**Background**

Builders of assembly and packing lines press, lift and push parts with guided air cylinders. They want an electric guided rod actuator instead, which stops anywhere in its stroke and needs no compressed air. It goes on existing machine beds and carries existing tools. The maker runs a general machine, sheet-metal and assembly shop. It buys from foundries, forges, profile presses, moulders, platers, board assemblers and motion-part dealers.

**Goals**

- Stroke 200 mm, repeatable to 0.05 mm.
- Press with 189 N at up to 30 mm/s, lift 9 kg at 300 mm/s, and reach 500 mm/s with 3 kg.
- Take 3.23 N m of twist on the tool plate, which may turn 1° at most at full stroke.
- Run two shifts a day at eight cycles a minute.
- Cost no more than 380 euro to make, without controller, at 1,500 a year.

**Constraints**

- Retracted, no more than 520 mm long, 140 mm wide and 85 mm high above the bed; 5.5 kg at most.
- 24 V DC, 104 W at peak, from a controller in the cabinet. A 30 N pull on a lead must not reach its terminals.
- IP40, dry indoor air.
- Bed: four M6 screws from below or M5 from above, 64 mm apart across and 70 mm along; two 5 mm dowels 64 mm apart, midway between the rows. The push axis lies 38.3 mm above the bed.
- Tool: four M6 screws on 64 x 28 mm; two 5 mm dowels 64 mm apart on the centre line.
- Motor flange NEMA 23 (pilot 38.1 mm, holes on a 47.14 mm square), which customers keep as a spare.
- Round 4 mm magnetic position switches must fit into the outside of the housing.

# The design

**What the plate asks for**

Three loads count. Pressing needs 189 N, slowly. Lifting 9 kg plus about 1.5 kg of moving parts, at an assumed 3 m/s², needs 10.5 × (9.81 + 3) = 135 N. Twist of 3.23 N m on guides 95 mm apart puts 3.23 / 0.095 = 34 N on each, worst at full stroke.

**Motor behind the rod**

A motor folded back beside the housing would save length. Its far side would lie 25.5 + 56.4 = 82 mm from the axis, and with the guide's 61.5 mm on the other side the unit is 143 mm wide, over the limit. On top it would stand 120 mm high. In line, the plate, gap, body, motor block, adapter and cover add up to 12 + 18.5 + 326 + 22 + 10 + 109.5 = 498 mm, which fits.

**A 16 mm screw on a stepper**

At eight cycles a minute the nut runs 3.1 km a day. A plain nut would wear and gain play, so I take a rolled 12 mm ball screw. With 16 mm lead, 500 mm/s is 1,875 rpm. An 8 mm lead would ask for 3,750 rpm, too much for a stepper on 24 V.

At 80% efficiency, 189 N needs 189 × 0.016 / (2π × 0.8) = 0.60 N m. A NEMA 23 stepper holds 1.2 N m, so no reducer is needed. A brushless servo would keep its torque better at speed, but the cost aim favours the stepper. A magnet on its rear shaft and a sensor board behind it close the loop with 800 counts a turn, 0.02 mm each. The stalled motor can push 378 N, and the thrust parts are sized for that.

**Keeping the plate from turning**

Guide rods move with the plate and run in bushings beside the body. At full stroke the plate is 235.5 mm ahead of the front bushing's centre, and the two bushings on a rod are 46.5 mm apart. The 34 N becomes up to 206 N on the front one and 172 N on the rear. Plain bushings at a friction of 0.15 could hold back 0.15 × (206 + 172) × 2 = 113 N of the push. Ball bushings avoid that, and LM13UU is a cheap catalogue size.

The rods are 13 mm hardened shafting. Counted as free to tilt at the plate, which is the worst case, each bends 34 × 235.5² × 282 / (3 × 206,000 × 1,402) = 0.61 mm, which turns the plate 0.74°. On the same count a 12 mm rod gives about 1.0°, with nothing left for play. The bed's through holes leave 1.3 mm of wall to the bushing bores, so the rods can't come much closer together.

Inside, the nut must not turn either. It sits in a piston with two acetal keys, which run in keyways of the body. At 1.2 N m each key carries about 29 N.

**Three extruded profiles**

The body is a 6063 extrusion. Its keyways, feet, corner ribs and 4.2 mm switch grooves come from the die, and 1,500 bodies use 489 m a year. Milling them from solid would spend far more of the cost aim on cutting. In steel, the 1.1 kg body would gain about 2 kg and break the mass limit. The feet are faced first and both ends bored to 45 mm with the feet as datum, so the axis stays parallel to the bed. A ring magnet on the piston works the switches through the aluminium.

The guide block is a second profile, with bushing bores and body seat cut with its faced underside as datum. Two dowels set it square to the body. The motor block and adapter share a third section, 60 x 61 mm.

**Thrust, stops and air**

A matched pair of 8 x 22 x 7 mm angular contact bearings takes thrust both ways. A turned holder, screwed to the motor block, clamps them with a threaded stopper. They sit on a steel connecting shaft that is bonded to the screw's spigot and cross-pinned. The 3 mm pin sees 189 N of thrust and 150 N from torque on each shear face, together 241 / 7.1 = 34 MPa.

The screw's free tip carries an acetal wear ring, 17.7 mm in the hollow rod's 18 mm bore. The stainless rod runs in a bronze bushing behind a lip seal.

TPU bumpers stand 2 mm beyond each end of the stroke, for slow homing. The rod displaces 489 mm² × 200 mm = 98 cm³ of air a stroke, which passes through the holder's flange to a sintered breather under the motor block.

**The motor end**

Two aluminium jaw hubs and a preloaded NBR spider join the shafts without backlash. Each hub's bore has a floor on which its shaft stops, so no gauge is needed to space them.

The ball screw doesn't hold a load by itself. Without power, 9 kg and the moving parts would drive it back with 10.5 × 9.81 × 0.016 / 2π = 0.26 N m, and could crush a hand. So the motor is bought with a spring-applied brake of 1 N m built on behind it, 50 mm across and 36 mm long. Its shaft runs on through the brake to the magnet. The brake's two cores share the motor's lead: six cores of 1.3 mm round a filler make 3.9 mm, inside a 5 mm sheath. The controller frees the brake only once the motor holds, and its stop input cuts the brake's 24 V as well.

A sheet-metal cover would need screws and a separate cable duct. One PC-ABS moulding includes the cable ridge, centring ribs and two snap barbs. The leads leave forwards, so no bend adds length behind. A cable tie holds them to a TPE grommet, whose foot bears on the adapter's rear face.

**Building it and getting back in**

1. Screw, piston, rod, bearings and motor block form a cartridge, which slides into the body from the rear.
2. Rod cover and retaining ring close the front.
3. Spider, adapter and the motor with its hub and board follow. 24 V on the brake frees the shaft while the jaws meet and the rod is set home. Then come the grommet with the leads, and the cover.
4. The loaded guide block is pinned and screwed on from below.
5. The guide rods are screwed to the plate at home. Their 13.2 mm pockets let the bushings set the pitch. The centre screw comes last.

For service, a hanging load is first taken off or propped, because the brake leaves with the motor. A blade in the cover's slits frees the barbs. Four screws then release the motor, and the coupling parts at the spider. A plugged hole in the block gives a key access to the motor hub's set screw.

**Check against the brief**

- Stroke: met, 200 mm with 2 mm spare at each end.
- Repeatability 0.05 mm: to be tested. One count is 0.02 mm; the spider gives an estimated 0.03 mm at full push. That uses up the limit before the ball nut's play, so the screw's order must call for a nut without play. The brake's coil sits close to the sensor and must be live in the test.
- 189 N at 30 mm/s: to be tested; it needs half the holding torque.
- 9 kg at 300 mm/s and 3 kg at 500 mm/s: to be tested. Thrust is estimated at 150 N at 330 mm/s and 90 N at 500 mm/s, against 135 N and 58 N. Speeding up the rotor and screw takes some 13 N more, which leaves the 9 kg lift almost nothing for friction; a gentler acceleration must be worked out.
- Twist: to be tested. Rod bending takes at most 0.74° of the 1°; bushing play comes on top. The rest allows about 0.04 mm in each bushing and its seat, and the fits must be worked out to keep to that.
- Duty: to be tested, above all on the front ball bushings, which see up to 206 N, and for heat under the cover, to which the brake adds 10 W. At a constant 206 N the bushings' 510 N rating gives (510 / 206)³ × 50 = 759 km, or about 245 days; the buyer must be asked for the life wanted and how often full twist occurs.
- Size: met, 498 x 123 x 75.8 mm of 520 x 140 x 85 mm, which leaves 22 mm of length.
- Mass: met, 5.2 kg with 0.35 kg for the brake. Even solid steel of the brake's size would weigh 0.55 kg and make it 5.4 kg, against 5.5 kg.
- Supply: 24 V met; the 104 W peak is to be tested. 150 N at 330 mm/s takes 150 × 0.33 / 0.8 = 62 W, the windings 14 W and the brake 10 W, 86 W before the motor's iron losses.
- Lead pull: to be tested with 30 N.
- IP40: to be tested; the cover's slits are 0.9 mm wide, too narrow for a 1 mm wire.
- Bed, tool, motor flange and switch interfaces: met in size, with bed holes on 64 x 70 mm, the axis at 38.3 mm, tool holes on 64 x 28 mm, both dowel pairs 64 mm apart, a 38.1 mm pilot, a 47.14 mm square and 4.2 mm grooves; switching is to be tested. The switches slide in from the front, and the guide block covers the one for full stroke, so it can't be reached from the side. A spare motor also needs an 18.5 mm front shaft, the same brake, and a rear shaft through it for the magnet; whether customers' spares have these must be asked.
- Cost: not costed; quotes at 1,500 a year must be set against the 380 euro. The stepper, the extrusions and the catalogue bushings serve it; the brake adds to it.

One danger stays to be tested before release: when the power fails, a hanging load drops a little until the brake grips. The test must show how far it drops with 9 kg at 300 mm/s, and that the brake then holds.

Weak spots:

- Full load and top speed don't go together.
- The bumpers are not meant for a crash at speed. What one would damage stays open until its energy is worked out.
- The bed's M6 threads are cut in 5.4 mm holes so that M5 screws pass from above. That leaves only about 55% of the thread height, over 12 mm of depth; a safe tightening torque has yet to be set.

design.py (build123d, millimetres) builds the pieces and their assembly, and ends with product, the parts list, where each made piece names the folder of its shop programs. Its other words: bodies: what moves as one, the first standing still; joins: how the copies of a body hold; joints: a tree, each at 0 in the pose drawn; flexible: thin and springy; stops: copies that meet at the end of a range; couples: gears, screws, belts and cables; cables: drawn only; order: each copy with the way it comes from, and how far; show: about six seconds of the product at work; stands: false if it is held, hung or bolted down; mounted: what a wall, door or bench holds; in_place: wound, tied or threaded where it sits; yearly: how many are made in a year; spec: the ratings, loads, sizes and flows of such a product; drives: what moves each axis; tools: tool points with their payload; unit: two parts of one bought reducer or screw; tolerances: datums, sizes and fits that matter, by piece. Part 1 of 2:

FILE: design.py
"""Electric guided rod actuator, size 32: in-line stepper, 16 mm lead, 200 mm stroke, ball bushing guides.

Every piece is built along its own z, which lies along the rod; its y points up.
Sizes that end in _X are stations along the rod, from the body's front face toward the motor.
"""

import math

from build123d import *


# ---- Axis
STROKE = 200  # working stroke
OVERRUN = 2  # spare at each end, up to the bumpers
SCREW_LEAD = 16  # travel a turn
AXIS_HEIGHT = 38.3
FIT = 0.04  # play of a pilot or a plain bearing, off the shaft
PRESS = 0.06  # interference of a pressed bushing
PIN_FIT = 0.02  # an m6 pin is pressed into a hole this much under size, and slips into one this much over
LEAD_IN = 0.5
EDGE_BREAK = 0.3
DRILL_POINT = 140  # degrees
PITCH = {3: 0.5, 4: 0.7, 5: 0.8, 6: 1, 8: 1.25}  # ISO 261 coarse
FINE_PITCH = 1
CLEARANCE = {3: 3.4, 4: 4.5, 6: 6.6, 8: 9}  # ISO 273 medium
COUNTERBORE = {4: (8, 4.5), 6: (11, 6.5), 8: (14, 8.5)}  # diameter and depth for ISO 4762 heads
DOWEL_D = 5
DOWEL_L = 10
DOWEL_DEPTH = 5
DOWEL_SLOT = 6

# ---- Body
BODY_L = 326
BODY_W = 51
BODY_R = 26
BODY_DROP = 31  # from the axis down to the feet
RIB_PITCH = 40  # four tapped corner ribs
RIB_R = 5.5
RIB_BLEND = 1.5
FOOT_Y = 15
FOOT_W = 10
FOOT_ROOT_W = 14
FOOT_H = 7
SWITCH_AT = (23.3, -13.2)  # groove for a position switch
SWITCH_D = 4.2
SWITCH_MOUTH = 3
SWITCH_LIP = 25
BODY_BORE = 40
KEYWAY_W = 8.2
KEYWAY_TO = 22  # from the axis
END_BORE = 45
END_BORE_L = 12
FRONT_RING_X = 2.5  # DIN 472, 45 x 1.75
FRONT_RING_T = 1.75
FRONT_GROOVE_D = 47.5
FRONT_GROOVE_W = 1.85
FRONT_RING_FORM = (4.3, 6.2, 2.5)  # back, lug, eye
FRONT_TAP = 10
REAR_TAP = 12
GUIDE_SCREW_X = (25, 60)
GUIDE_SCREW_TAP = 10
FOOT_TAP_X = 105
FOOT_TAP = 8.5
GUIDE_DOWEL_X = (10, 75)

# ---- Guide block, bushings and rods
GUIDE_X = -2
GUIDE_L = 85
GUIDE_W = 101
GUIDE_TOP = 12  # flat top, above the axis
GUIDE_PITCH = 95  # between the guide rods
LOBE_R = 14
LOBE_BLEND = 6
CHANNEL_W = 52  # cradles the body
SEAT_W = 42  # a land on the channel's floor
SEAT_H = 0.5
VOID = [(37.5, -33.3), (45, -33.3), (45, -16.5), (43, -13.3), (37.5, -10.5)]
VOID_R = 1.5
MOUNT_PITCH = 64  # mounting holes, M6 from below
MOUNT_FIRST = 8.5
MOUNT_LAST = 78.5
MOUNT_TAP = 12
MOUNT_THROUGH = 5.4  # right through, for M5 screws from above; the M6 thread is tapped in this hole
MOUNT_DOWEL = 43.5
BUTTON_BORE = (11, 3.6)  # for ISO 7380 M6 heads
GUIDE_ROD_D = 13
GUIDE_ROD_L = 321
GUIDE_ROD_TAP = 14
GUIDE_ROD_HOLE = 13.5
BALL_BUSH_D = 23  # LM13UU
BALL_BUSH_L = 32
GUIDE_WALL = 3  # closed front of each bushing bore
SPACER_L = 14.5
SPACER_D = 22.8
SPACER_BORE = 18
BUSH_RING_T = 1.2  # DIN 472, 23 x 1.2
BUSH_GROOVE_D = 24.1
BUSH_GROOVE_W = 1.3
RING_PLAY = 0.3
BUSH_RING_FORM = (2.5, 4.2, 2)  # back, lug, eye
BUSH_GROOVE_Z = GUIDE_WALL + 2 * BALL_BUSH_L + SPACER_L + RING_PLAY

# ---- End plate
PLATE_W = 117
PLATE_H = 40
PLATE_T = 12
PLATE_GAP = 18.5  # plate to body, at home
TOOL_PITCH = (64, 28)
ROD_POCKET_D = 13.2  # a guide rod floats in it until the bushings have set its place
ROD_POCKET_L = 2
PLATE_X = -PLATE_GAP - PLATE_T

# ---- Piston rod and socket
ROD_D = 25
ROD_BORE = 18
ROD_CHROME = 0.01
SOCKET_D = 24.5
SOCKET_L = 14
SOCKET_FLATS = 22
SOCKET_FLAT_L = 9
SOCKET_TAP = 13
SOCKET_THREAD = 20
NOSE_L = 10  # threaded ends of socket, rod and nut
RELIEF_W = 2  # thread reliefs
RELIEF_DEPTH = 0.75
ROD_TAP = 12
ROD_CORE_L = 14
ROD_GROUND_D = ROD_D - FIT - 2 * ROD_CHROME
ROD_X = SOCKET_L - PLATE_GAP

# ---- Rod cover, with its seal, bushing and bumper
ROD_COVER_X = 4.5
ROD_COVER_D = 39.4
LIP_D = 25.6
LIP_L = 1.5
SEAL_D = 29
SEAL_L = 3.5
SEAL_LIP = 0.6
SEAL_HOLLOW = 2  # between its two lips
SEAL_ROOM = 4
SEAL_SQUEEZE = 0.35  # a side
BUSHING_D = 31
BUSHING_L = 12
BUSHING_CLOSURE = 0.03  # its bore shrinks this much when it is pressed in
BUMPER_T = 4
BUMPER_SEAT = 2.5
BUMPER_GRIP = 0.2  # oversize in its seat
BEAD_H = 0.5  # a bead snaps into a groove at the floor of the seat
BEAD_L = 1
BEAD_PLAY = 0.2
FRONT_BUMPER_D = 36
FRONT_BUMPER_BORE = 28
REAR_BUMPER_D = 26
REAR_BUMPER_BORE = 18
BUSHING_Z = LIP_L + SEAL_ROOM
BEAD_GROOVE_W = BEAD_L + BEAD_PLAY
FRONT_BEAD_GROOVE_D = FRONT_BUMPER_D + 2 * BEAD_H + BEAD_PLAY
REAR_BEAD_GROOVE_D = REAR_BUMPER_D + 2 * BEAD_H + BEAD_PLAY
ROD_COVER_L = BUSHING_Z + BUSHING_L + BUMPER_SEAT
FRONT_BUMPER_X = ROD_COVER_X + BUSHING_Z + BUSHING_L

# ---- Piston and ball nut
PISTON_D = 39
PISTON_L = 40
PISTON_THREAD = 22
PISTON_PILOT = 5
PISTON_THREAD_L = 22
RING_MAGNET_D = 38
RING_MAGNET_BORE = 32
RING_MAGNET_L = 4
MAGNET_STEP_L = 6
KEY_W = 8  # pocket for a rotation stopper
KEY_L = 24
KEY_Z = 17
KEY_FLOOR = 16.5  # from the axis
KEY_PLAY = 0.15  # in its pocket
KEY_HEADROOM = 0.35  # under the roof of its keyway
KEY_WALL = 2
KEY_DRAFT = 1  # degrees
KEY_GATE_FLAT = 0.8
NUT_D = 26
NUT_L = 28
NUT_FLATS = 24
NUT_FLAT_L = 10
PISTON_X = FRONT_BUMPER_X + BUMPER_T + STROKE + OVERRUN
NUT_X = PISTON_X + PISTON_PILOT + PISTON_THREAD_L
ROD_L = PISTON_X + PISTON_PILOT + NOSE_L - ROD_X
KEY_H = KEYWAY_TO - KEY_FLOOR - KEY_HEADROOM

# ---- Ball screw, wear ring and connecting shaft
SCREW_D = 12
SCREW_X = 20
SCREW_END_X = 290  # behind the floor of the rear bumper's seat, out of the nut's reach
SPIGOT_D = 8
SPIGOT_L = 10
CROSS_PIN_D = 3
WEAR_RING_D = 17.7
WEAR_RING_BORE = 10
WEAR_RING_L = 6
WEAR_PLAY = 0.3
TIP_HEAD_D = 15  # wear ring holder
TIP_HEAD_L = 4
TIP_FLATS = 13
TIP_THREAD = 6
TIP_STUD_L = 9
TIP_TAP = 12
COLLAR_D = 14  # connecting shaft
COLLAR_L = 15
SHOULDER_D = 12
SHOULDER_L = 1
LOCK_PITCH = 0.75  # M8 x 0.75
LOCK_THREAD_L = 6
LOCK_OVERRUN = 1.5
LOCK_NUT_T = 4
LOCK_NUT_FLATS = 13
SHAFT_D = 6.35  # NEMA 23 shaft size
SHAFT_FLAT = 2.7  # from the axis
SHAFT_FLAT_L = 7
TIP_SHOULDER = TIP_HEAD_L + WEAR_RING_L + WEAR_PLAY

# ---- Screw bearings, holder and stopper
BEARING_BORE = 8  # 708 angular contact
BEARING_D = 22
BEARING_W = 7
INNER_RING_D = 12.5
OUTER_RING_BORE = 17.5
HOLDER_D = 30
HOLDER_BORE = 18.5
HOLDER_FLANGE_L = 8
HOLDER_PILOT = 2
HOLDER_PCD = 38
HOLDER_MOUTH = 27
STOPPER_THREAD = 26
STOPPER_L = 6
STOPPER_SLOT = 4
STOPPER_SLOT_L = 2
RING_PROUD = 0.5  # outer ring beyond its seat, for the stopper to clamp
BEARING_X = SCREW_END_X + COLLAR_L
LOCK_X = BEARING_X + 2 * BEARING_W
REAR_BUMPER_X = NUT_X + NUT_L + OVERRUN
HOLDER_X = REAR_BUMPER_X + BUMPER_T - BUMPER_SEAT
HOLDER_L = BODY_L + HOLDER_PILOT - HOLDER_X
HOLDER_SEAT_END = LOCK_X - RING_PROUD - HOLDER_X
HOLDER_THREAD_END = LOCK_X + STOPPER_L + RING_PROUD - HOLDER_X
JOURNAL_END = COLLAR_L + 2 * BEARING_W + LOCK_THREAD_L

# ---- Motor block and adapter
BLOCK_W = 60
BLOCK_TOP = 30  # above the axis
BLOCK_R = 2
BLOCK_L = 22
ADAPTER_L = 10
ACCESS_THREAD = 3  # plugged hole, through which a key checks the motor hub's set screw in service
ACCESS_PLUG_L = 6
ACCESS_TAP = 7
ACCESS_Z = 19
BREATHER_THREAD = 5
BREATHER_L = 5
BREATHER_TAP = 6.5
BREATHER_SLOT = 1
BLOCK_BORE = 28
BLOCK_SPIGOT_L = 2
HOLDER_TAP = 9
ADAPTER_TAP = 9
PAD_W = 56  # the motor's seat
PAD_TOP = 27  # above the axis
PAD_L = 3
PAD_R = 3
ADAPTER_PITCH = (20, 44)
BLOCK_MID = (BLOCK_TOP - BODY_DROP) / 2
ADAPTER_X = BODY_L + BLOCK_L
COVER_X = ADAPTER_X + ADAPTER_L

# ---- Jaw coupling
HUB_D = 25
HUB_L = 8
HUB_BORE_L = 7  # the shaft's end stops on the floor of this bore
HUB_FLOOR_BORE = 4.5
JAW_L = 6
JAW_GAP = 7
JAW_BORE = 13
SET_SCREW_L = 8
SET_SCREW_Z = 4.5
LEG_W = 4  # spider
SPIDER_CORE = 12
SPIDER_BORE = 7
SPIDER_D = 24
SPIDER_PRELOAD = 0.4
MOTOR_HUB_X = BODY_L + ACCESS_Z + SET_SCREW_Z
SCREW_HUB_X = MOTOR_HUB_X - 2 * HUB_L - JAW_GAP
SCREW_ACCESS_Z = SCREW_HUB_X + SET_SCREW_Z - BODY_L
SHAFT_L = SCREW_HUB_X + HUB_BORE_L - SCREW_END_X

# ---- Motor
MOTOR_W = 56.4  # NEMA 23 flange
MOTOR_R = 4
MOTOR_PITCH = 47.14
MOTOR_PILOT = 38.1
MOTOR_PILOT_L = 1.6
MOTOR_HOLE = 5
MOTOR_L = 52
MOTOR_FLANGE = 5
STACK_W = 55.6
CORNER_RELIEF = 9.5
MOTOR_FLAT_L = 15
REAR_SHAFT_L = 4.5
ROTOR_D = 35
ROTOR_L = 28
AIR_GAP = 0.1
OUTLET_W = 6  # lead outlet
OUTLET_L = 10
OUTLET_TOP = 35.2
OUTLET_Z = 37
BRAKE_D = 50  # spring-applied, built on behind the motor
BRAKE_L = 36
MOTOR_REAR_TAP = 6
MOTOR_X = COVER_X + PAD_L
BRAKE_END = MOTOR_L + BRAKE_L
MOTOR_END_X = MOTOR_X + BRAKE_END
MOTOR_SHAFT_L = MOTOR_X - MOTOR_HUB_X + HUB_BORE_L

# ---- Encoder
CUP_D = 9  # magnet holder
CUP_GAP = 0.5
CUP_WEB = 0.5
CUP_WEB_BORE = 4
DISC_MAGNET_D = 6
DISC_MAGNET_L = 2.5
GLUE_GAP = 0.05
BOARD_W = 42
BOARD_T = 1.6
BOARD_R = 2
BOARD_PITCH = 30
BOARD_HOLE = 3.2
POST_FLATS = 5.5  # standoffs
POST_L = 10
POST_STUD = 4.5
POST_TAP = 7
TONGUE_W = 16.8
TONGUE_TOP = 34.2
HEADER_AT = (2.5, 30.7)  # JST GH, 6 ways
HEADER_SIZE = (10.75, 4.25, 4.2)
PLUG_SIZE = (8.75, 3, 6)
HEADER_FLOOR = 1.3
CUP_L = REAR_SHAFT_L - CUP_GAP + CUP_WEB + DISC_MAGNET_L
BOARD_X = MOTOR_END_X + POST_L + BOARD_T

# ---- Motor cover and grommet
COVER_L = 109.5
COVER_R = 3
COVER_END_R = 2.2
COVER_WALL = 1.2
COVER_DRAFT = 0.6  # the walls lean in toward the closed end
RIDGE_H = 7.5
RIDGE_W = 26
RIDGE_TOP_W = 19
RIDGE_R = 2
RIDGE_END = 108
RIDGE_END_SLOPE = 20  # degrees
RIDGE_NOSE = 45  # degrees
NOSE_R = 0.8
TAB_W = 23
SLIT_W = 0.9
SLIT_L = 14
WELL_D = 8  # round recess in the closed end, which takes the gate
WELL_L = 1
WELL_TAPER = 15  # degrees
BARB_TIP = 28.2  # from the axis
BARB_W = 12
BARB_FLAT = 0.3
LAND_AT = 28.4  # a land behind each barb, for the core to draw past it
LAND_DRAFT = 0.5  # degrees
CATCH_TIP = 28.7  # the adapter's lips, from the axis
CATCH_ROOT = 27.9  # floor of the groove ahead of each
CATCH_W = 14
CATCH_GROOVE_W = 1.5
SNAP_PLAY = 0.15
COVER_RIB_AT = 21
COVER_RIB_W = 0.6
CABLE_D = 5
CABLE_Y = 3
CABLE_UP = 32.6  # above the axis
CABLE_STUB = 9.5  # ahead of the cover
GROMMET_L = 12
GROMMET_SLOT = 2.5
GROMMET_PLAY = 0.2  # round its foot and behind the ridge's front
GROMMET_SQUEEZE = 0.3  # by the ridge
GROMMET_BORE = 4.5  # grips a lead
GRIP_RIB_H = 0.25  # ribs in each bore bite into the lead's sheath
GRIP_RIB_W = 1
GRIP_RIB_Z = (7, 10)
TAIL_L = 4.5  # the tie draws both leads on to this tail
TIE_W = 2.5
TIE_T = 1
TIE_LOOP = 4.8  # as drawn tight into the sheaths
TIE_HEAD = (4.2, 3.3, 4.5)
LEAD_BOW = (4, 1)  # slack in the encoder's lead, aside and down
TIE_Z = GROMMET_L + (TIE_HEAD[2] - TIE_W) / 2
NOTCH_L = PAD_L + SNAP_PLAY


def grid(across, up):
    return [(x * across / 2, y * up / 2) for x, y in ((1, 1), (-1, 1), (-1, -1), (1, -1))]


RIB_HOLES = grid(RIB_PITCH, RIB_PITCH)
TOOL_HOLES = grid(*TOOL_PITCH)
MOTOR_HOLES = grid(MOTOR_PITCH, MOTOR_PITCH)
ADAPTER_HOLES = grid(*ADAPTER_PITCH)
BOARD_HOLES = grid(BOARD_PITCH, BOARD_PITCH)
HOLDER_HOLES = grid(HOLDER_PCD * math.sin(math.radians(45)), HOLDER_PCD * math.cos(math.radians(45)))
HOLDER_VENTS = [(x * HOLDER_PCD / 2, y * HOLDER_PCD / 2) for x, y in ((1, 0), (0, 1), (-1, 0), (0, -1))]  # the lowest lets the air past the bearings
GUIDE_AXES = [(-GUIDE_PITCH / 2, 0), (GUIDE_PITCH / 2, 0)]
# Places on the undersides, as (across, along).
GUIDE_SCREWS = [(side * FOOT_Y, x) for x in GUIDE_SCREW_X for side in (-1, 1)]
FOOT_TAPS = [(side * FOOT_Y, FOOT_TAP_X) for side in (-1, 1)]
GUIDE_DOWELS = [(-FOOT_Y, x) for x in GUIDE_DOWEL_X]
MOUNT_HOLES = [(side * MOUNT_PITCH / 2, z) for z in (MOUNT_FIRST, MOUNT_LAST) for side in (-1, 1)]


def tan(degrees):
    return math.tan(math.radians(degrees))


def stepped(*steps, start=0):
    """Half the section of a round piece or bore: each step is (diameter, z where it ends)."""
    points, z = [(0, start)], start
    for d, end in steps:
        points += [(d / 2, z), (d / 2, end)]
        z = end
    with BuildSketch(Plane.XZ) as section:
        with BuildLine():
            Polyline(*points, (0, z), close=True)
        make_face()
    return section.sketch


def blind_hole(*steps):
    """A hole along -z that ends in the drill's point: each step is (diameter, depth)."""
    d, depth = steps[-1]
    with BuildPart() as hole:
        revolve(stepped(*[(d, -depth) for d, depth in steps]), Axis.Z)
        with Locations(Plane.XY.offset(-depth).reverse()):
            Cone(d / 2, 0, d / 2 / tan(DRILL_POINT / 2), align=(Align.CENTER, Align.CENTER, Align.MIN))
    return hole.part


def core_depth(d, depth):
    return depth + 2 * PITCH[d]


def tapped_hole(d, depth):
    return blind_hole((d, depth), (d - PITCH[d], core_depth(d, depth)))


def reamed_hole(d, depth):
    return blind_hole((d, depth), (round(d - 0.2, 1), depth + 1))


def rims(builder, *circles):
    """The round edges square to z that have these (diameter, z)."""
    edges = builder.edges().filter_by(GeomType.CIRCLE)
    return [e for e in edges if any(abs(2 * e.radius - d) < 1e-3 and abs(e.arc_center.Z - z) < 1e-3 for d, z in circles)]


def corners(builder, *points):
    """The corners of a sketch that lie nearest to these points and to their mirror images."""
    return [builder.vertices().sort_by_distance((side * x, y, 0))[0] for x, y in points for side in (-1, 1)]


def front_face(z=0):
    return Plane((0, 0, z), x_dir=(1, 0, 0), z_dir=(0, 0, -1))


def underside(drop):
    """A face that looks down; on it, x runs across and y along the piece."""
    return Plane.XZ.offset(drop)


def ring(outside, bore, length, lead_in=0):
    with BuildPart() as piece:
        with BuildSketch():
            Circle(outside / 2)
            Circle(bore / 2, mode=Mode.SUBTRACT)
        extrude(amount=length)
        if lead_in:
            chamfer(piece.edges().filter_by(GeomType.CIRCLE), lead_in)
    return piece.part


# ======== Frame

def body_section(stock=0):
    half, rib = BODY_W / 2, RIB_PITCH / 2
    with BuildSketch() as section:
        Circle(BODY_R)
        Rectangle(BODY_W, BODY_W, mode=Mode.INTERSECT)
        with Locations(*RIB_HOLES):
            Circle(RIB_R)
        with Locations((0, -rib)):
            Rectangle(2 * SWITCH_LIP, rib, align=(Align.CENTER, Align.MIN))
        for side in (-1, 1):
            Polygon(*[(side * FOOT_Y + w / 2, y - BODY_DROP) for w, y in
                      ((-FOOT_W, 0), (FOOT_W, 0), (FOOT_ROOT_W, FOOT_H), (0, 2 * FOOT_H), (-FOOT_ROOT_W, FOOT_H))], align=None)
            with Locations((side * FOOT_Y, -BODY_DROP - stock)):
                Rectangle(FOOT_W, FOOT_H, align=(Align.CENTER, Align.MIN))
            with Locations((side * SWITCH_AT[0], SWITCH_AT[1])):
                Circle(SWITCH_D / 2, mode=Mode.SUBTRACT)
            with Locations((side * half, SWITCH_AT[1])):
                Rectangle(SWITCH_D, SWITCH_MOUTH, mode=Mode.SUBTRACT)
        fillet(corners(section, (rib - RIB_R, rib + 1), (rib + 1, rib - RIB_R)), RIB_BLEND)
        Circle(BODY_BORE / 2, mode=Mode.SUBTRACT)
        RectangleRounded(KEYWAY_W, 2 * KEYWAY_TO, LEAD_IN, mode=Mode.SUBTRACT)
    return section.sketch


def make_body():
    with BuildPart() as body:
        extrude(body_section(), BODY_L)
        groove_end = FRONT_RING_X + FRONT_GROOVE_W
        revolve(stepped((END_BORE, FRONT_RING_X), (FRONT_GROOVE_D, groove_end), (END_BORE, END_BORE_L)), Axis.Z, mode=Mode.SUBTRACT)
        revolve(stepped((END_BORE, BODY_L), start=BODY_L - END_BORE_L), Axis.Z, mode=Mode.SUBTRACT)
        chamfer(rims(body, (END_BORE, 0), (END_BORE, BODY_L)), LEAD_IN)
        for face, depth in ((front_face(), FRONT_TAP), (Plane.XY.offset(BODY_L), REAR_TAP)):
            with Locations(face), Locations(*RIB_HOLES):
                add(tapped_hole(6, depth), mode=Mode.SUBTRACT)
        for places, hole in ((GUIDE_SCREWS, tapped_hole(6, GUIDE_SCREW_TAP)), (FOOT_TAPS, tapped_hole(6, FOOT_TAP)),
                             (GUIDE_DOWELS, reamed_hole(DOWEL_D - PIN_FIT, DOWEL_DEPTH))):
            with Locations(underside(BODY_DROP)), Locations(*places):
                add(hole, mode=Mode.SUBTRACT)
    return body.part


def guide_section(stock=0):
    floor = -BODY_DROP - SEAT_H
    with BuildSketch() as section:
        with Locations((0, -AXIS_HEIGHT - stock)):
            Rectangle(GUIDE_W, AXIS_HEIGHT + GUIDE_TOP + stock, align=(Align.CENTER, Align.MIN))
        with Locations(*GUIDE_AXES):
            Circle(LOBE_R)
        fillet(corners(section, (GUIDE_W / 2, -LOBE_R)), LOBE_BLEND)
        with Locations((0, floor)):
            Rectangle(CHANNEL_W, 2 * AXIS_HEIGHT, align=(Align.CENTER, Align.MIN), mode=Mode.SUBTRACT)
        fillet(corners(section, (CHANNEL_W / 2, floor)), VOID_R)
        with Locations((0, floor)):
            Rectangle(SEAT_W, SEAT_H + stock, align=(Align.CENTER, Align.MIN))
        with BuildSketch(mode=Mode.SUBTRACT) as voids:
            Polygon(*VOID, align=None)
            fillet(voids.vertices(), VOID_R)
            mirror(about=Plane.YZ)
    return section.sketch


def make_guide_block():
    floor_t = AXIS_HEIGHT - BODY_DROP
    with BuildPart() as block:
        extrude(guide_section(), GUIDE_L)
        seat = stepped((GUIDE_ROD_HOLE, GUIDE_WALL), (BALL_BUSH_D, BUSH_GROOVE_Z),
                       (BUSH_GROOVE_D, BUSH_GROOVE_Z + BUSH_GROOVE_W), (BALL_BUSH_D, GUIDE_L))
        with Locations(*GUIDE_AXES):
            add(revolve(seat, Axis.Z, mode=Mode.PRIVATE), mode=Mode.SUBTRACT)
        chamfer(rims(block, (BALL_BUSH_D, GUIDE_L), (GUIDE_ROD_HOLE, 0)), EDGE_BREAK)
        with Locations(underside(AXIS_HEIGHT)):
            with Locations(*MOUNT_HOLES):
                CounterBoreHole(MOUNT_THROUGH / 2, 6 / 2, MOUNT_TAP)
            with Locations(*[(y, x - GUIDE_X) for y, x in GUIDE_SCREWS]):
                CounterBoreHole(CLEARANCE[6] / 2, BUTTON_BORE[0] / 2, BUTTON_BORE[1], floor_t)
            with Locations((-MOUNT_PITCH / 2, MOUNT_DOWEL)):
                add(reamed_hole(DOWEL_D, DOWEL_DEPTH), mode=Mode.SUBTRACT)
        with BuildSketch(underside(AXIS_HEIGHT)):
            with Locations((MOUNT_PITCH / 2, MOUNT_DOWEL)):
                SlotOverall(DOWEL_SLOT, DOWEL_D)
        extrude(amount=-DOWEL_DEPTH, mode=Mode.SUBTRACT)
        # A hole and a slot set the block square to the body
        with BuildSketch(underside(AXIS_HEIGHT)):
            with Locations((-FOOT_Y, GUIDE_DOWEL_X[0] - GUIDE_X)):
                Circle((DOWEL_D + PIN_FIT) / 2)
            with Locations((-FOOT_Y, GUIDE_DOWEL_X[1] - GUIDE_X)):
                SlotOverall(DOWEL_SLOT, DOWEL_D + PIN_FIT, rotation=90)
        extrude(amount=-floor_t, mode=Mode.SUBTRACT)
    return block.part


def make_bushing_spacer():
    return ring(SPACER_D, SPACER_BORE, SPACER_L, EDGE_BREAK)


def make_rod_cover():
    flange_d, flange_l = END_BORE - FIT, END_BORE_L - ROD_COVER_X
    seat_end = BUSHING_Z + BUSHING_L
    with BuildPart() as cover:
        revolve(stepped((flange_d, flange_l), (ROD_COVER_D, ROD_COVER_L)), Axis.Z)
        revolve(stepped((LIP_D, LIP_L), (SEAL_D, BUSHING_Z), (BUSHING_D, seat_end),
                        (FRONT_BEAD_GROOVE_D, seat_end + BEAD_GROOVE_W), (FRONT_BUMPER_D, ROD_COVER_L)), Axis.Z, mode=Mode.SUBTRACT)
        chamfer(rims(cover, (flange_d, flange_l), (FRONT_BUMPER_D, ROD_COVER_L), (BUSHING_D, seat_end)), LEAD_IN)
        chamfer(rims(cover, (flange_d, 0), (LIP_D, 0), (SEAL_D, BUSHING_Z), (ROD_COVER_D, ROD_COVER_L)), EDGE_BREAK)
    return cover.part


def make_rod_bushing():
    return ring(BUSHING_D + PRESS, ROD_D + BUSHING_CLOSURE, BUSHING_L, LEAD_IN)


def bumper(seat_d, bore):
    with BuildPart() as piece:
        revolve(stepped((seat_d + BUMPER_GRIP, BUMPER_T - BEAD_L), (seat_d + 2 * BEAD_H, BUMPER_T)), Axis.Z)
        Hole(bore / 2)
    return piece.part


def make_front_bumper():
    return bumper(FRONT_BUMPER_D, FRONT_BUMPER_BORE)


def make_rear_bumper():
    return bumper(REAR_BUMPER_D, REAR_BUMPER_BORE)


def make_bearing_holder():
    flange_d, flange_z, seat_z = END_BORE - FIT, HOLDER_L - HOLDER_FLANGE_L, BEARING_X - HOLDER_X
    with BuildPart() as holder:
        revolve(stepped((HOLDER_D, flange_z), (flange_d, HOLDER_L)), Axis.Z)
        revolve(stepped((REAR_BUMPER_D, BUMPER_SEAT - BEAD_GROOVE_W), (REAR_BEAD_GROOVE_D, BUMPER_SEAT), (HOLDER_BORE, seat_z), (BEARING_D, HOLDER_SEAT_END),
                        (STOPPER_THREAD + RELIEF_DEPTH, HOLDER_SEAT_END + RELIEF_W), (STOPPER_THREAD, HOLDER_THREAD_END),
                        (HOLDER_MOUTH, HOLDER_L)), Axis.Z, mode=Mode.SUBTRACT)
        chamfer(rims(holder, (HOLDER_D, 0), (flange_d, flange_z), (flange_d, HOLDER_L), (BEARING_D, HOLDER_SEAT_END), (HOLDER_MOUTH, HOLDER_L)), LEAD_IN)
        chamfer(rims(holder, (REAR_BUMPER_D, 0)), LEAD_IN)
        with Locations(Plane.XY.offset(HOLDER_L)), Locations(*HOLDER_HOLES, *HOLDER_VENTS):
            Hole(CLEARANCE[3] / 2, HOLDER_FLANGE_L)
    return holder.part


def make_bearing_stopper():
    with BuildPart() as stopper:
        add(ring(STOPPER_THREAD, HOLDER_BORE, STOPPER_L))
        chamfer(rims(stopper, (STOPPER_THREAD, 0), (STOPPER_THREAD, STOPPER_L)), RELIEF_DEPTH)
        with BuildSketch(Plane.XY.offset(STOPPER_L)):  # for a pin spanner
            Rectangle(2 * STOPPER_THREAD, STOPPER_SLOT)
        extrude(amount=-STOPPER_SLOT_L, mode=Mode.SUBTRACT)
    return stopper.part


def block_section(inset=0, radius=BLOCK_R):
    with BuildSketch() as section:
        with Locations((0, BLOCK_MID)):
            RectangleRounded(BLOCK_W - 2 * inset, BLOCK_TOP + BODY_DROP - 2 * inset, radius)
    return section.sketch


def make_motor_block():
    spigot_d, top = MOTOR_PILOT - FIT, BLOCK_L + BLOCK_SPIGOT_L
    with BuildPart() as block:
        extrude(block_section(), BLOCK_L)
        revolve(stepped((spigot_d, top), start=BLOCK_L), Axis.Z)
        revolve(stepped((END_BORE, HOLDER_PILOT), (BLOCK_BORE, top)), Axis.Z, mode=Mode.SUBTRACT)
        chamfer(rims(block, (END_BORE, 0), (spigot_d, top)), LEAD_IN)
        with Locations(Plane.XY.offset(BLOCK_L)):
            with Locations(*RIB_HOLES):
                CounterBoreHole(CLEARANCE[6] / 2, COUNTERBORE[6][0] / 2, COUNTERBORE[6][1])
            with Locations(*ADAPTER_HOLES):
                add(tapped_hole(4, ADAPTER_TAP), mode=Mode.SUBTRACT)
        with Locations(front_face(HOLDER_PILOT)), Locations(*HOLDER_HOLES):
            add(tapped_hole(3, HOLDER_TAP), mode=Mode.SUBTRACT)
        with Locations(Plane((-BLOCK_W / 2, 0, ACCESS_Z), z_dir=(-1, 0, 0))):  # key hole for the motor's hub
            CounterBoreHole((ACCESS_THREAD - PITCH[ACCESS_THREAD]) / 2, ACCESS_THREAD / 2, ACCESS_TAP, BLOCK_W / 2)
        with Locations(underside(BODY_DROP)), Locations((0, SCREW_ACCESS_Z)):  # and for the screw's, which then takes the breather
            CounterBoreHole((BREATHER_THREAD - PITCH[BREATHER_THREAD]) / 2, BREATHER_THREAD / 2, BREATHER_TAP, BODY_DROP)
        with Locations(front_face(HOLDER_PILOT)), Locations((0, HOLDER_PCD / 2)):  # air from the body to the breather
            add(blind_hole((CLEARANCE[3], SCREW_ACCESS_Z - HOLDER_PILOT)), mode=Mode.SUBTRACT)
    return block.part


def pad_section():
    """The motor's seat. It swells at both sides into a catch for the cover's barbs, and runs down to fill the notch in the cover's underside."""
    half = PAD_W / 2
    side = [(half, -BODY_DROP), (CATCH_TIP, -CATCH_W / 2), (CATCH_TIP, CATCH_W / 2), (half, PAD_TOP)]
    with BuildSketch() as section:
        Polygon(*side, *[(-x, y) for x, y in reversed(side)], align=None)
        fillet(corners(section, (half, PAD_TOP)), PAD_R)
    return section.sketch


def make_motor_adapter():
    top = ADAPTER_L + PAD_L
    with BuildPart() as adapter:
        extrude(block_section(), ADAPTER_L)
        extrude(Pos(0, 0, ADAPTER_L) * pad_section(), PAD_L)
        with BuildSketch(Plane.XZ):  # groove and lead-in of each catch
            with Locations((CATCH_ROOT, ADAPTER_L)):
                Rectangle(PAD_L, CATCH_GROOVE_W, align=Align.MIN)
            Polygon((CATCH_TIP, top - LEAD_IN), (CATCH_TIP, top), (CATCH_TIP - LEAD_IN, top), align=None)
            mirror(about=Plane.YZ)
        extrude(amount=PAD_W, both=True, mode=Mode.SUBTRACT)
        with Locations(Plane.XY.offset(top)):
            Hole(MOTOR_PILOT / 2)
            with Locations(*MOTOR_HOLES):
                Hole(4 / 2)
            with Locations(*ADAPTER_HOLES):
                CounterBoreHole(CLEARANCE[4] / 2, COUNTERBORE[4][0] / 2, COUNTERBORE[4][1])
        chamfer(rims(adapter, (MOTOR_PILOT, 0), (MOTOR_PILOT, top)), EDGE_BREAK)
    return adapter.part


# ======== Motor cover

def ridge_section(inset):
    """The cable ridge, carried down into the cover at its own slope."""
    slope = (RIDGE_W - RIDGE_TOP_W) / 2 / RIDGE_H
    half = lambda y: RIDGE_W / 2 - slope * (y - BLOCK_TOP) - inset * math.hypot(1, slope)
    low, high = BLOCK_TOP - RIDGE_H, BLOCK_TOP + RIDGE_H - inset
    with BuildSketch() as section:
        Polygon((-half(low), low), (half(low), low), (half(high), high), (-half(high), high), align=None)
    return section.sketch


def ridge_form(inset, nose=False):
    lean = COVER_L * tan(COVER_DRAFT)
    with BuildPart() as ridge:
        loft([Pos(0, 0, -COVER_L) * ridge_section(inset - lean), Pos(0, 0, COVER_L) * ridge_section(inset + lean)], ruled=True)
        end = Plane((0, BLOCK_TOP, RIDGE_END), z_dir=(0, tan(RIDGE_END_SLOPE), 1))
        split(bisect_by=end.offset(-inset), keep=Keep.BOTTOM)
        upper = lambda edges: [e for e in edges if e.center().Y > BLOCK_TOP - RIDGE_H / 2 and e.center().Z > -COVER_L / 2]
        fillet(upper(ridge.edges()), RIDGE_R - inset)
        if nose:
            split(bisect_by=Plane((0, BLOCK_TOP, 0), z_dir=(0, -1, tan(RIDGE_NOSE))), keep=Keep.TOP)
            fillet(upper(ridge.faces().sort_by(Axis.Z)[0].edges()), NOSE_R)
        with Locations((0, BLOCK_TOP - RIDGE_H / 2, 0)):
            Box(BLOCK_W, BLOCK_W, RIDGE_END - inset, align=(Align.CENTER, Align.MIN, Align.MIN), mode=Mode.INTERSECT)
    return ridge.part


def cover_form(inset, nose=False):
    """The cover as a solid: its outside, or with an inset the room inside."""
    length = COVER_L - inset
    with BuildPart() as form:
        extrude(block_section(inset, COVER_R - inset + length * tan(COVER_DRAFT) / 2), length, taper=COVER_DRAFT)
        fillet(form.edges().group_by(Axis.Z)[-1], COVER_END_R - inset)
        add(ridge_form(inset, nose))
        with BuildSketch(Plane.XY.offset(length)):
            with Locations((0, BLOCK_MID)):
                Circle(WELL_D / 2 + inset)
        extrude(amount=-WELL_L, taper=WELL_TAPER, mode=Mode.SUBTRACT)
    return form.part


def nose_section():
    """What lies ahead of the grommet's sloping front, which sits just inside the ridge's."""
    low = BLOCK_TOP - GROMMET_PLAY
    with BuildSketch(Plane.YZ) as section:
        Polygon((low, 0), (low + 2 * RIDGE_H, 0), (low + 2 * RIDGE_H, 2 * RIDGE_H / tan(RIDGE_NOSE)), align=None)
    return section.sketch


def make_motor_cover():
    room, wall = MOTOR_W + 2 * SNAP_PLAY + 2 * (PAD_L + MOTOR_FLANGE) * tan(COVER_DRAFT), BLOCK_W / 2 - COVER_WALL
    behind_pad = Plane.XY.offset(NOTCH_L)
    with BuildPart() as cover:
        add(cover_form(0, nose=True))
        add(cover_form(COVER_WALL), mode=Mode.SUBTRACT)
        with BuildPart():  # ribs and lands that centre it on the motor's flange
            with BuildSketch():
                with GridLocations(2 * COVER_RIB_AT, 0, 2, 1):
                    Rectangle(COVER_RIB_W, 2 * BLOCK_W)
                with GridLocations(0, 2 * COVER_RIB_AT, 1, 2):
                    Rectangle(2 * BLOCK_W, COVER_RIB_W)
                Rectangle(room, room, mode=Mode.SUBTRACT)
            extrude(amount=COVER_L, taper=-COVER_DRAFT)
            with BuildSketch(behind_pad):
                Rectangle(BLOCK_W, BARB_W)
                Rectangle(2 * LAND_AT, BLOCK_W, mode=Mode.SUBTRACT)
            extrude(amount=COVER_L, taper=-LAND_DRAFT)
            split(bisect_by=behind_pad)
            add(cover_form(COVER_WALL / 2), mode=Mode.INTERSECT)
        with BuildSketch(behind_pad):  # the notch in the underside
            Rectangle(2 * wall - 2 * NOTCH_L * tan(COVER_DRAFT), BLOCK_W, align=(Align.CENTER, Align.MAX))
        extrude(amount=-NOTCH_L, taper=-COVER_DRAFT, mode=Mode.SUBTRACT)
        with BuildSketch(Plane.YZ):  # the slits that free the two snap tabs
            with Locations((BLOCK_MID, 0)), GridLocations(TAB_W + SLIT_W, 0, 2, 1):
                Rectangle(SLIT_W, SLIT_L, align=(Align.CENTER, Align.MIN))
        extrude(amount=BLOCK_W, both=True, mode=Mode.SUBTRACT)
        with BuildSketch(Plane.XZ):  # a barb on each tab drops into the adapter's groove
            root, heel = wall + COVER_WALL / 2, CATCH_GROOVE_W - SNAP_PLAY
            Polygon((wall, 0), (root, 0), (root, heel), (BARB_TIP, heel), (BARB_TIP, heel - BARB_FLAT), align=None)
            mirror(about=Plane.YZ)
        extrude(amount=BARB_W / 2, both=True)
    return cover.part


def make_grommet():
    with BuildPart() as grommet:
        add(ridge_form(COVER_WALL - GROMMET_SQUEEZE))
        with BuildSketch(Plane.YZ):  # its foot drops into the groove between adapter and motor
            foot, sole, top = PAD_TOP + GROMMET_PLAY, MOTOR_W / 2, BLOCK_TOP + RIDGE_H
            Polygon((foot, 0), (top, 0), (top, GROMMET_L), (sole, GROMMET_L), (sole, PAD_L - GROMMET_PLAY), (foot, PAD_L - GROMMET_PLAY), align=None)
        extrude(amount=RIDGE_W, both=True, mode=Mode.INTERSECT)
        chamfer(grommet.edges().group_by(Axis.Z)[-1].filter_by(lambda e: e.center().Y > BLOCK_TOP), LEAD_IN)  # the cover slides on over this end
        extrude(nose_section(), RIDGE_W, both=True, mode=Mode.SUBTRACT)
        with Locations((0, CABLE_UP, GROMMET_L)):  # the tail between the leads, and the shoulder that the tie bears on
            Box(2 * CABLE_Y - GROMMET_SLOT, TIE_LOOP, TAIL_L, align=(Align.CENTER, Align.CENTER, Align.MIN))
            Box(2 * CABLE_Y + GROMMET_SLOT, TIE_LOOP + 2 * TIE_T, TIE_Z - GROMMET_L, align=(Align.CENTER, Align.CENTER, Align.MIN))
        with BuildSketch(Plane.XZ):
            Rectangle(GROMMET_BORE / 2, GROMMET_L + TAIL_L, align=Align.MIN)
            with Locations(*[(GROMMET_BORE / 2, z) for z in GRIP_RIB_Z]):
                Ellipse(GRIP_RIB_H, GRIP_RIB_W / 2, mode=Mode.SUBTRACT)
        ribbed = revolve(axis=Axis.Z, mode=Mode.PRIVATE)
        with Locations((-CABLE_Y, CABLE_UP), (CABLE_Y, CABLE_UP)):  # the leads are pressed in from below
            add(ribbed, mode=Mode.SUBTRACT)
            Box(GROMMET_SLOT, 2 * CABLE_D, GROMMET_L + TAIL_L, align=(Align.CENTER, Align.MAX, Align.MIN), mode=Mode.SUBTRACT)
    return grommet.part


# ======== Slide

def make_end_plate():
    with BuildPart() as plate:
        with BuildSketch():
            Rectangle(PLATE_W, PLATE_H)
        extrude(amount=PLATE_T)
        with Locations(front_face()):
            CounterBoreHole(CLEARANCE[8] / 2, COUNTERBORE[8][0] / 2, COUNTERBORE[8][1])
            with Locations(*GUIDE_AXES):
                CounterBoreHole(CLEARANCE[6] / 2, COUNTERBORE[6][0] / 2, COUNTERBORE[6][1])
            with Locations(*TOOL_HOLES):
                Hole(6 / 2)
            with Locations((-TOOL_PITCH[0] / 2, 0)):
                add(reamed_hole(DOWEL_D, DOWEL_DEPTH), mode=Mode.SUBTRACT)
        with BuildSketch():
            with Locations((TOOL_PITCH[0] / 2, 0)):
                SlotOverall(DOWEL_SLOT, DOWEL_D)
        extrude(amount=DOWEL_DEPTH, mode=Mode.SUBTRACT)
        with Locations(Plane.XY.offset(PLATE_T)), Locations(*GUIDE_AXES):
            Hole(ROD_POCKET_D / 2, ROD_POCKET_L)
        chamfer(rims(plate, (ROD_POCKET_D, PLATE_T)), EDGE_BREAK)
    return plate.part


def make_guide_rod():
    with BuildPart() as rod:
        revolve(stepped((GUIDE_ROD_D, GUIDE_ROD_L)), Axis.Z)
        chamfer(rims(rod, (GUIDE_ROD_D, 0), (GUIDE_ROD_D, GUIDE_ROD_L)), LEAD_IN)
        with Locations(front_face()):
            add(tapped_hole(6, GUIDE_ROD_TAP), mode=Mode.SUBTRACT)
    return rod.part


def make_piston_rod():
    ground, shoulder = ROD_GROUND_D, ROD_L - NOSE_L
    with BuildPart() as rod:
        revolve(stepped((ground, shoulder), (PISTON_THREAD - 2 * RELIEF_DEPTH, shoulder + RELIEF_W), (PISTON_THREAD, ROD_L)), Axis.Z)
        revolve(stepped((SOCKET_THREAD, ROD_TAP), (SOCKET_THREAD - FINE_PITCH, ROD_CORE_L), (ROD_BORE, ROD_L)), Axis.Z, mode=Mode.SUBTRACT)
        chamfer(rims(rod, (ground, 0), (PISTON_THREAD, ROD_L), (ROD_BORE, ROD_L)), LEAD_IN)
        chamfer(rims(rod, (ground, shoulder), (SOCKET_THREAD, 0)), EDGE_BREAK)
    return rod.part


def make_socket():
    end = SOCKET_L + NOSE_L
    with BuildPart() as socket:
        revolve(stepped((SOCKET_D, SOCKET_L), (SOCKET_THREAD - 2 * RELIEF_DEPTH, SOCKET_L + RELIEF_W), (SOCKET_THREAD, end)), Axis.Z)
        chamfer(rims(socket, (SOCKET_D, 0), (SOCKET_THREAD, end)), 2 * LEAD_IN)
        chamfer(rims(socket, (SOCKET_D, SOCKET_L)), EDGE_BREAK)
        with BuildSketch():
            Circle(SOCKET_D)
            Rectangle(SOCKET_FLATS, SOCKET_FLATS, mode=Mode.SUBTRACT)
        extrude(amount=SOCKET_FLAT_L, mode=Mode.SUBTRACT)
        with Locations(front_face()):
            add(tapped_hole(8, SOCKET_TAP), mode=Mode.SUBTRACT)
    return socket.part


def make_piston():
    step, seat_d, thread_end = PISTON_L - MAGNET_STEP_L, RING_MAGNET_BORE - 2 * GLUE_GAP, PISTON_PILOT + PISTON_THREAD_L
    with BuildPart() as piston:
        revolve(stepped((PISTON_D, step), (seat_d, PISTON_L)), Axis.Z)
        revolve(stepped((ROD_D, PISTON_PILOT), (PISTON_THREAD, thread_end), (NUT_D, PISTON_L)), Axis.Z, mode=Mode.SUBTRACT)
        chamfer(rims(piston, (PISTON_D, 0), (PISTON_D, step), (seat_d, PISTON_L), (ROD_D, 0), (NUT_D, PISTON_L)), LEAD_IN)
        with BuildSketch(underside(KEY_FLOOR)):
            with Locations((0, KEY_Z)):
                SlotOverall(KEY_L, KEY_W, rotation=90)
        pocket = extrude(amount=KEY_H, mode=Mode.SUBTRACT)
        mirror(pocket, Plane.XZ, mode=Mode.SUBTRACT)
    return piston.part


def make_rotation_stopper():
    length, width = KEY_L - KEY_PLAY, KEY_W - KEY_PLAY
    with BuildPart() as key:
        with BuildSketch():
            SlotOverall(length, width)
            Rectangle(length - 2 * KEY_GATE_FLAT, KEY_L, mode=Mode.INTERSECT)  # room in the pocket for the gate's scar
        extrude(amount=KEY_H, taper=KEY_DRAFT)
        fillet(key.edges().group_by(Axis.Z)[-1], LEAD_IN)
        with BuildSketch():
            SlotOverall(length - 2 * KEY_GATE_FLAT - 2 * KEY_WALL, width - 2 * KEY_WALL)
        extrude(amount=KEY_H - KEY_WALL, taper=KEY_DRAFT, mode=Mode.SUBTRACT)
        fillet(key.edges(Select.LAST).group_by(Axis.Z)[-1], KEY_WALL / 2)
    return key.part


# ======== Turning parts

def make_wear_ring_holder():
    shoulder = TIP_SHOULDER
    journal, end = WEAR_RING_BORE - WEAR_PLAY, shoulder + TIP_STUD_L
    with BuildPart() as holder:
        revolve(stepped((TIP_HEAD_D, TIP_HEAD_L), (journal, shoulder), (TIP_THREAD - 2 * RELIEF_DEPTH, shoulder + RELIEF_W), (TIP_THREAD, end)), Axis.Z)
        chamfer(rims(holder, (TIP_HEAD_D, 0), (TIP_THREAD, end)), RELIEF_DEPTH)
        chamfer(rims(holder, (journal, shoulder)), EDGE_BREAK)
        with BuildSketch():
            Circle(TIP_HEAD_D)
            Rectangle(2 * TIP_HEAD_D, TIP_FLATS, mode=Mode.SUBTRACT)
        extrude(amount=TIP_HEAD_L, mode=Mode.SUBTRACT)
    return holder.part


def make_wear_ring():
    return ring(WEAR_RING_D, WEAR_RING_BORE, WEAR_RING_L, LEAD_IN)


def make_connecting_shaft():
    end_d = SHAFT_D - FIT / 2
    with BuildPart() as shaft:
        revolve(stepped((COLLAR_D, COLLAR_L - SHOULDER_L), (SHOULDER_D, COLLAR_L), (BEARING_BORE, JOURNAL_END), (end_d, SHAFT_L)), Axis.Z)
        with Locations(front_face()):
            add(reamed_hole(SPIGOT_D, SPIGOT_L + LEAD_IN), mode=Mode.SUBTRACT)
        chamfer(rims(shaft, (COLLAR_D, 0), (SPIGOT_D, 0), (BEARING_BORE, JOURNAL_END)), LEAD_IN)
        chamfer(rims(shaft, (end_d, SHAFT_L)), EDGE_BREAK)
        with Locations(underside(COLLAR_D / 2)), Locations((0, SPIGOT_L / 2)):
            Hole((CROSS_PIN_D - PIN_FIT) / 2)
        with Locations((0, -SHAFT_FLAT, SHAFT_L)):
            Box(SHAFT_D, SHAFT_D, SHAFT_FLAT_L, align=(Align.CENTER, Align.MAX, Align.MAX), mode=Mode.SUBTRACT)
    return shaft.part


def make_coupling_hub():
    with BuildPart() as hub:
        add(ring(HUB_D, HUB_FLOOR_BORE, HUB_L))
        revolve(stepped((SHAFT_D, HUB_BORE_L)), Axis.Z, mode=Mode.SUBTRACT)
        chamfer(rims(hub, (HUB_D, 0), (SHAFT_D, 0)), EDGE_BREAK)
        with BuildSketch(Plane.XY.offset(HUB_L)):  # two jaws, which take the spider's legs between them and the other hub's
            Circle(HUB_D / 2)
            Circle(JAW_BORE / 2, mode=Mode.SUBTRACT)
            with PolarLocations(LEG_W / 2 / math.sin(math.radians(45)), 2):
                jaws = Rectangle(HUB_D, HUB_D, rotation=-45, align=Align.MIN, mode=Mode.PRIVATE)
            add(jaws, mode=Mode.INTERSECT)
        extrude(amount=JAW_L)
        chamfer(hub.edges().group_by(Axis.Z)[-1].filter_by(GeomType.LINE), LEAD_IN)
        with Locations(Plane.YZ.offset(HUB_D / 2)), Locations((0, SET_SCREW_Z)):
            Hole(4 / 2, HUB_D / 2)
    return hub.part


def make_spider():
    with BuildPart() as spider:
        with BuildSketch():
            for angle in (-45, 45):
                Rectangle(HUB_D, LEG_W + SPIDER_PRELOAD, rotation=angle)
            Circle(SPIDER_D / 2, mode=Mode.INTERSECT)
            Circle(SPIDER_CORE / 2)
            Circle(SPIDER_BORE / 2, mode=Mode.SUBTRACT)
        extrude(amount=JAW_L)
        chamfer(spider.edges().filter_by(Plane.XY), LEAD_IN)
    return spider.part


def make_magnet_holder():
    shaft_end, bore, pocket = REAR_SHAFT_L - CUP_GAP, SHAFT_D + GLUE_GAP, DISC_MAGNET_D + GLUE_GAP
    with BuildPart() as cup:
        revolve(stepped((CUP_D, CUP_L)), Axis.Z)
        revolve(stepped((bore, shaft_end), (CUP_WEB_BORE, shaft_end + CUP_WEB), (pocket, CUP_L)), Axis.Z, mode=Mode.SUBTRACT)
        chamfer(rims(cup, (CUP_D, 0), (CUP_D, CUP_L), (bore, 0), (pocket, CUP_L)), EDGE_BREAK)
    return cup.part


def board_outline():
    with BuildSketch() as outline:
        Rectangle(BOARD_W, BOARD_W)
        Rectangle(TONGUE_W, TONGUE_TOP, align=(Align.CENTER, Align.MIN))  # carries the socket up into the cable ridge
        fillet(outline.vertices().filter_by_position(Axis.Y, -BOARD_W, BOARD_W / 2), BOARD_R)
        fillet(outline.vertices().group_by(Axis.Y)[-1], BOARD_R / 2)
    return outline.sketch


def make_encoder_board():
    with BuildPart() as board:
        extrude(board_outline(), BOARD_T)
        with Locations(*BOARD_HOLES):
            Hole(BOARD_HOLE / 2)
    return board.part


# ======== Bought parts

CAP_HEAD = {3: (5.5, 3, 2.5), 4: (7, 4, 3), 6: (10, 6, 5), 8: (13, 8, 6)}  # ISO 4762: diameter, height, key
BUTTON_HEAD = (10.5, 3.3, 4)  # ISO 7380 M6
SET_SCREW_KEY = {3: 1.5, 4: 2}  # ISO 4026


def hexagon(key, z):
    with BuildSketch(Plane.XY.offset(z)) as section:
        RegularPolygon(key / 2, 6, major_radius=False)
    return section.sketch


def make_cap_screw(d, length):
    head_d, head_h, key = CAP_HEAD[d]
    with BuildPart() as screw:
        revolve(stepped((d, 0), (head_d, head_h), start=-length), Axis.Z)
        chamfer(rims(screw, (d, -length), (head_d, head_h)), d / 10)
        extrude(hexagon(key, head_h), -0.55 * head_h, mode=Mode.SUBTRACT)
    return screw.part

def make_button_screw(d, length):
    head_d, head_h, key = BUTTON_HEAD
    with BuildPart() as screw:
        revolve(stepped((d, 0), (head_d, head_h), start=-length), Axis.Z)
        chamfer(rims(screw, (d, -length)), d / 10)
        fillet(rims(screw, (head_d, head_h)), 0.85 * head_h)
        extrude(hexagon(key, head_h), -0.6 * head_h, mode=Mode.SUBTRACT)
    return screw.part


def make_set_screw(d, length):
    with BuildPart() as screw:
        revolve(stepped((d, 0), start=-length), Axis.Z)
        chamfer(rims(screw, (d, -length)), d / 8)
        extrude(hexagon(SET_SCREW_KEY[d], 0), -0.75 * d, mode=Mode.SUBTRACT)
    return screw.part


def make_breather():
    with BuildPart() as plug:  # porous bronze, drawn solid
        revolve(stepped((BREATHER_THREAD, 0), start=-BREATHER_L), Axis.Z)
        chamfer(rims(plug, (BREATHER_THREAD, -BREATHER_L)), LEAD_IN)
        Box(2 * BREATHER_THREAD, BREATHER_SLOT, 2 * BREATHER_SLOT, mode=Mode.SUBTRACT)
    return plug.part


def make_lock_nut():
    with BuildPart() as nut:
        extrude(hexagon(LOCK_NUT_FLATS, 0), LOCK_NUT_T)
        Hole(BEARING_BORE / 2)
    return nut.part


def make_board_standoff():
    with BuildPart() as post:
        extrude(hexagon(POST_FLATS, 0), POST_L)
        revolve(stepped((3, 0), start=-POST_STUD), Axis.Z)
        with Locations(Plane.XY.offset(POST_L)):
            Hole(3 / 2, POST_TAP)
    return post.part


def make_cable_tie():
    with BuildPart() as tie:  # as drawn tight and cut off; its teeth are left plain
        with BuildSketch():
            SlotCenterToCenter(2 * CABLE_Y, TIE_LOOP + 2 * TIE_T)
            SlotCenterToCenter(2 * CABLE_Y, TIE_LOOP, mode=Mode.SUBTRACT)
        extrude(amount=TIE_W)
        with Locations((CABLE_Y + TIE_LOOP / 2, TIE_T / 2, TIE_W / 2)):
            Box(*TIE_HEAD, align=(Align.MIN, Align.MAX, Align.CENTER))
    return tie.part


def make_piston_magnet():
    return ring(RING_MAGNET_D, RING_MAGNET_BORE, RING_MAGNET_L)


def make_encoder_magnet():
    with BuildPart() as magnet:
        revolve(stepped((DISC_MAGNET_D, DISC_MAGNET_L)), Axis.Z)
        chamfer(magnet.edges().filter_by(GeomType.CIRCLE), EDGE_BREAK)
    return magnet.part


def make_pin(d, length):
    with BuildPart() as pin:
        revolve(stepped((d, length)), Axis.Z)
        chamfer(pin.edges().filter_by(GeomType.CIRCLE), d / 10)
    return pin.part


def make_retaining_ring(groove_d, thickness, width, lug, eye):
    """DIN 472, as it sits in its groove, with the gap downward."""
    gap, eye_r = 2 * eye, groove_d / 2 - 0.6 * lug
    spread = math.degrees((gap + lug) / 2 / eye_r)
    with BuildPart() as clip:
        with BuildSketch():
            Circle(groove_d / 2)
            with Locations((0, -width / 4)):
                Circle(groove_d / 2 - 3 * width / 4, mode=Mode.SUBTRACT)
            with PolarLocations(eye_r, 2, -90 - spread, 2 * spread, endpoint=True):
                Circle(lug * 0.45)
                Circle(eye / 2, mode=Mode.SUBTRACT)
            Rectangle(gap, groove_d, align=(Align.CENTER, Align.MAX), mode=Mode.SUBTRACT)
        extrude(amount=thickness)
    return clip.part


def make_ball_bushing():
    with BuildPart() as bushing:
        add(ring(BALL_BUSH_D - FIT / 4, GUIDE_ROD_D + FIT, BALL_BUSH_L))  # the ball tracks are a plain bore
        chamfer(bushing.edges().filter_by(GeomType.CIRCLE), LEAD_IN)
    return bushing.part


def make_rod_seal():
    lip, heel, back = ROD_D / 2 - SEAL_SQUEEZE, ROD_D / 2 + EDGE_BREAK, SEAL_D / 2 + SEAL_SQUEEZE
    hollow = [(lip + SEAL_LIP, 0), ((lip + back) / 2, SEAL_HOLLOW), (back - SEAL_LIP, 0)]
    with BuildPart() as seal:  # at its free size
        with BuildSketch(Plane.XZ):
            Polygon((lip, 0), *hollow, (back, 0), (SEAL_D / 2, SEAL_L), (heel, SEAL_L), align=None)
        revolve(axis=Axis.Z)
    return seal.part


def make_ball_screw():
    length = SCREW_END_X - SCREW_X
    with BuildPart() as screw:  # the rolled groove is left plain
        revolve(stepped((SCREW_D, length), (SPIGOT_D - FIT / 2, length + SPIGOT_L)), Axis.Z)
        chamfer(rims(screw, (SPIGOT_D - FIT / 2, length + SPIGOT_L), (SCREW_D, 0)), EDGE_BREAK)
        with Locations(front_face()):
            add(tapped_hole(TIP_THREAD, TIP_TAP), mode=Mode.SUBTRACT)
        with Locations(underside(SPIGOT_D / 2)), Locations((0, length + SPIGOT_L / 2)):
            Hole((CROSS_PIN_D - PIN_FIT) / 2)  # reamed together with the connecting shaft
    return screw.part


def make_ball_nut():
    with BuildPart() as nut:
        revolve(stepped((PISTON_THREAD, -RELIEF_W), (PISTON_THREAD - 2 * RELIEF_DEPTH, 0), (NUT_D - FIT, NUT_L), start=-NOSE_L), Axis.Z)
        chamfer(rims(nut, (PISTON_THREAD, -NOSE_L), (NUT_D - FIT, 0), (NUT_D - FIT, NUT_L)), LEAD_IN)
        Hole(SCREW_D / 2 + FIT)
        with BuildSketch(Plane.XY.offset(NUT_L)):
            Circle(NUT_D)
            Rectangle(NUT_FLATS, 2 * NUT_D, mode=Mode.SUBTRACT)
        extrude(amount=-NUT_FLAT_L, mode=Mode.SUBTRACT)
    return nut.part


def make_bearing_inner():
    with BuildPart() as inner:  # the row of balls is a plain band
        revolve(stepped((INNER_RING_D, BEARING_W / 4), (OUTER_RING_BORE - 2 * FIT, 3 * BEARING_W / 4), (INNER_RING_D, BEARING_W)), Axis.Z)
        Hole(BEARING_BORE / 2)
        chamfer(rims(inner, (BEARING_BORE, 0), (BEARING_BORE, BEARING_W)), EDGE_BREAK)
    return inner.part


def make_bearing_outer():
    return ring(BEARING_D, OUTER_RING_BORE, BEARING_W, EDGE_BREAK)


def rotor_steps(play):
    start = (MOTOR_L - ROTOR_L) / 2
    return (SHAFT_D + play, start - play), (ROTOR_D + 2 * AIR_GAP * bool(play), start + ROTOR_L + play), (SHAFT_D + play, BRAKE_END + REAR_SHAFT_L)


def make_motor_stator():
    with BuildPart() as stator:
        with BuildSketch():
            RectangleRounded(MOTOR_W, MOTOR_W, MOTOR_R)
            with Locations(*MOTOR_HOLES):
                Circle(MOTOR_HOLE / 2, mode=Mode.SUBTRACT)
        extrude(amount=MOTOR_FLANGE)
        with BuildSketch(Plane.XY.offset(MOTOR_FLANGE)):
            Rectangle(STACK_W, STACK_W)
            with Locations(*grid(STACK_W, STACK_W)):
                RectangleRounded(2 * CORNER_RELIEF, 2 * CORNER_RELIEF, MOTOR_R, mode=Mode.SUBTRACT)
        extrude(amount=MOTOR_L - MOTOR_FLANGE)
        revolve(stepped((MOTOR_PILOT - FIT, 0), start=-MOTOR_PILOT_L), Axis.Z)
        revolve(stepped((BRAKE_D, BRAKE_END), start=MOTOR_L), Axis.Z)  # the brake, drawn solid round the shaft
        with Locations((CABLE_Y, STACK_W / 2, OUTLET_Z)):  # where the lead leaves the windings
            Box(OUTLET_W, OUTLET_TOP - STACK_W / 2, OUTLET_L, align=(Align.CENTER, Align.MIN, Align.MIN))
        revolve(stepped(*rotor_steps(2 * FIT), start=-MOTOR_PILOT_L), Axis.Z, mode=Mode.SUBTRACT)
        with Locations(Plane.XY.offset(BRAKE_END)), Locations(*BOARD_HOLES):
            add(tapped_hole(3, MOTOR_REAR_TAP), mode=Mode.SUBTRACT)
    return stator.part


def make_motor_rotor():
    with BuildPart() as rotor:
        revolve(stepped(*rotor_steps(0), start=-MOTOR_SHAFT_L), Axis.Z)
        chamfer(rims(rotor, (SHAFT_D, -MOTOR_SHAFT_L), (SHAFT_D, BRAKE_END + REAR_SHAFT_L)), EDGE_BREAK)
        with Locations((-SHAFT_FLAT, 0, -MOTOR_SHAFT_L)):
            Box(SHAFT_D, SHAFT_D, MOTOR_FLAT_L, align=(Align.MAX, Align.CENTER, Align.MIN), mode=Mode.SUBTRACT)
    return rotor.part


def plug_section(z):
    """The plug's outline, with the two cut corners that key it."""
    with BuildSketch(Plane.XY.offset(z)) as section:
        Rectangle(*PLUG_SIZE[:2])
        chamfer(section.vertices().group_by(Axis.Y)[-1], 2 * EDGE_BREAK)
    return section.sketch


def make_encoder_socket():
    with BuildPart() as header:
        Box(*HEADER_SIZE, align=(Align.CENTER, Align.CENTER, Align.MIN))
        extrude(plug_section(HEADER_FLOOR), HEADER_SIZE[2], mode=Mode.SUBTRACT)
    return header.part
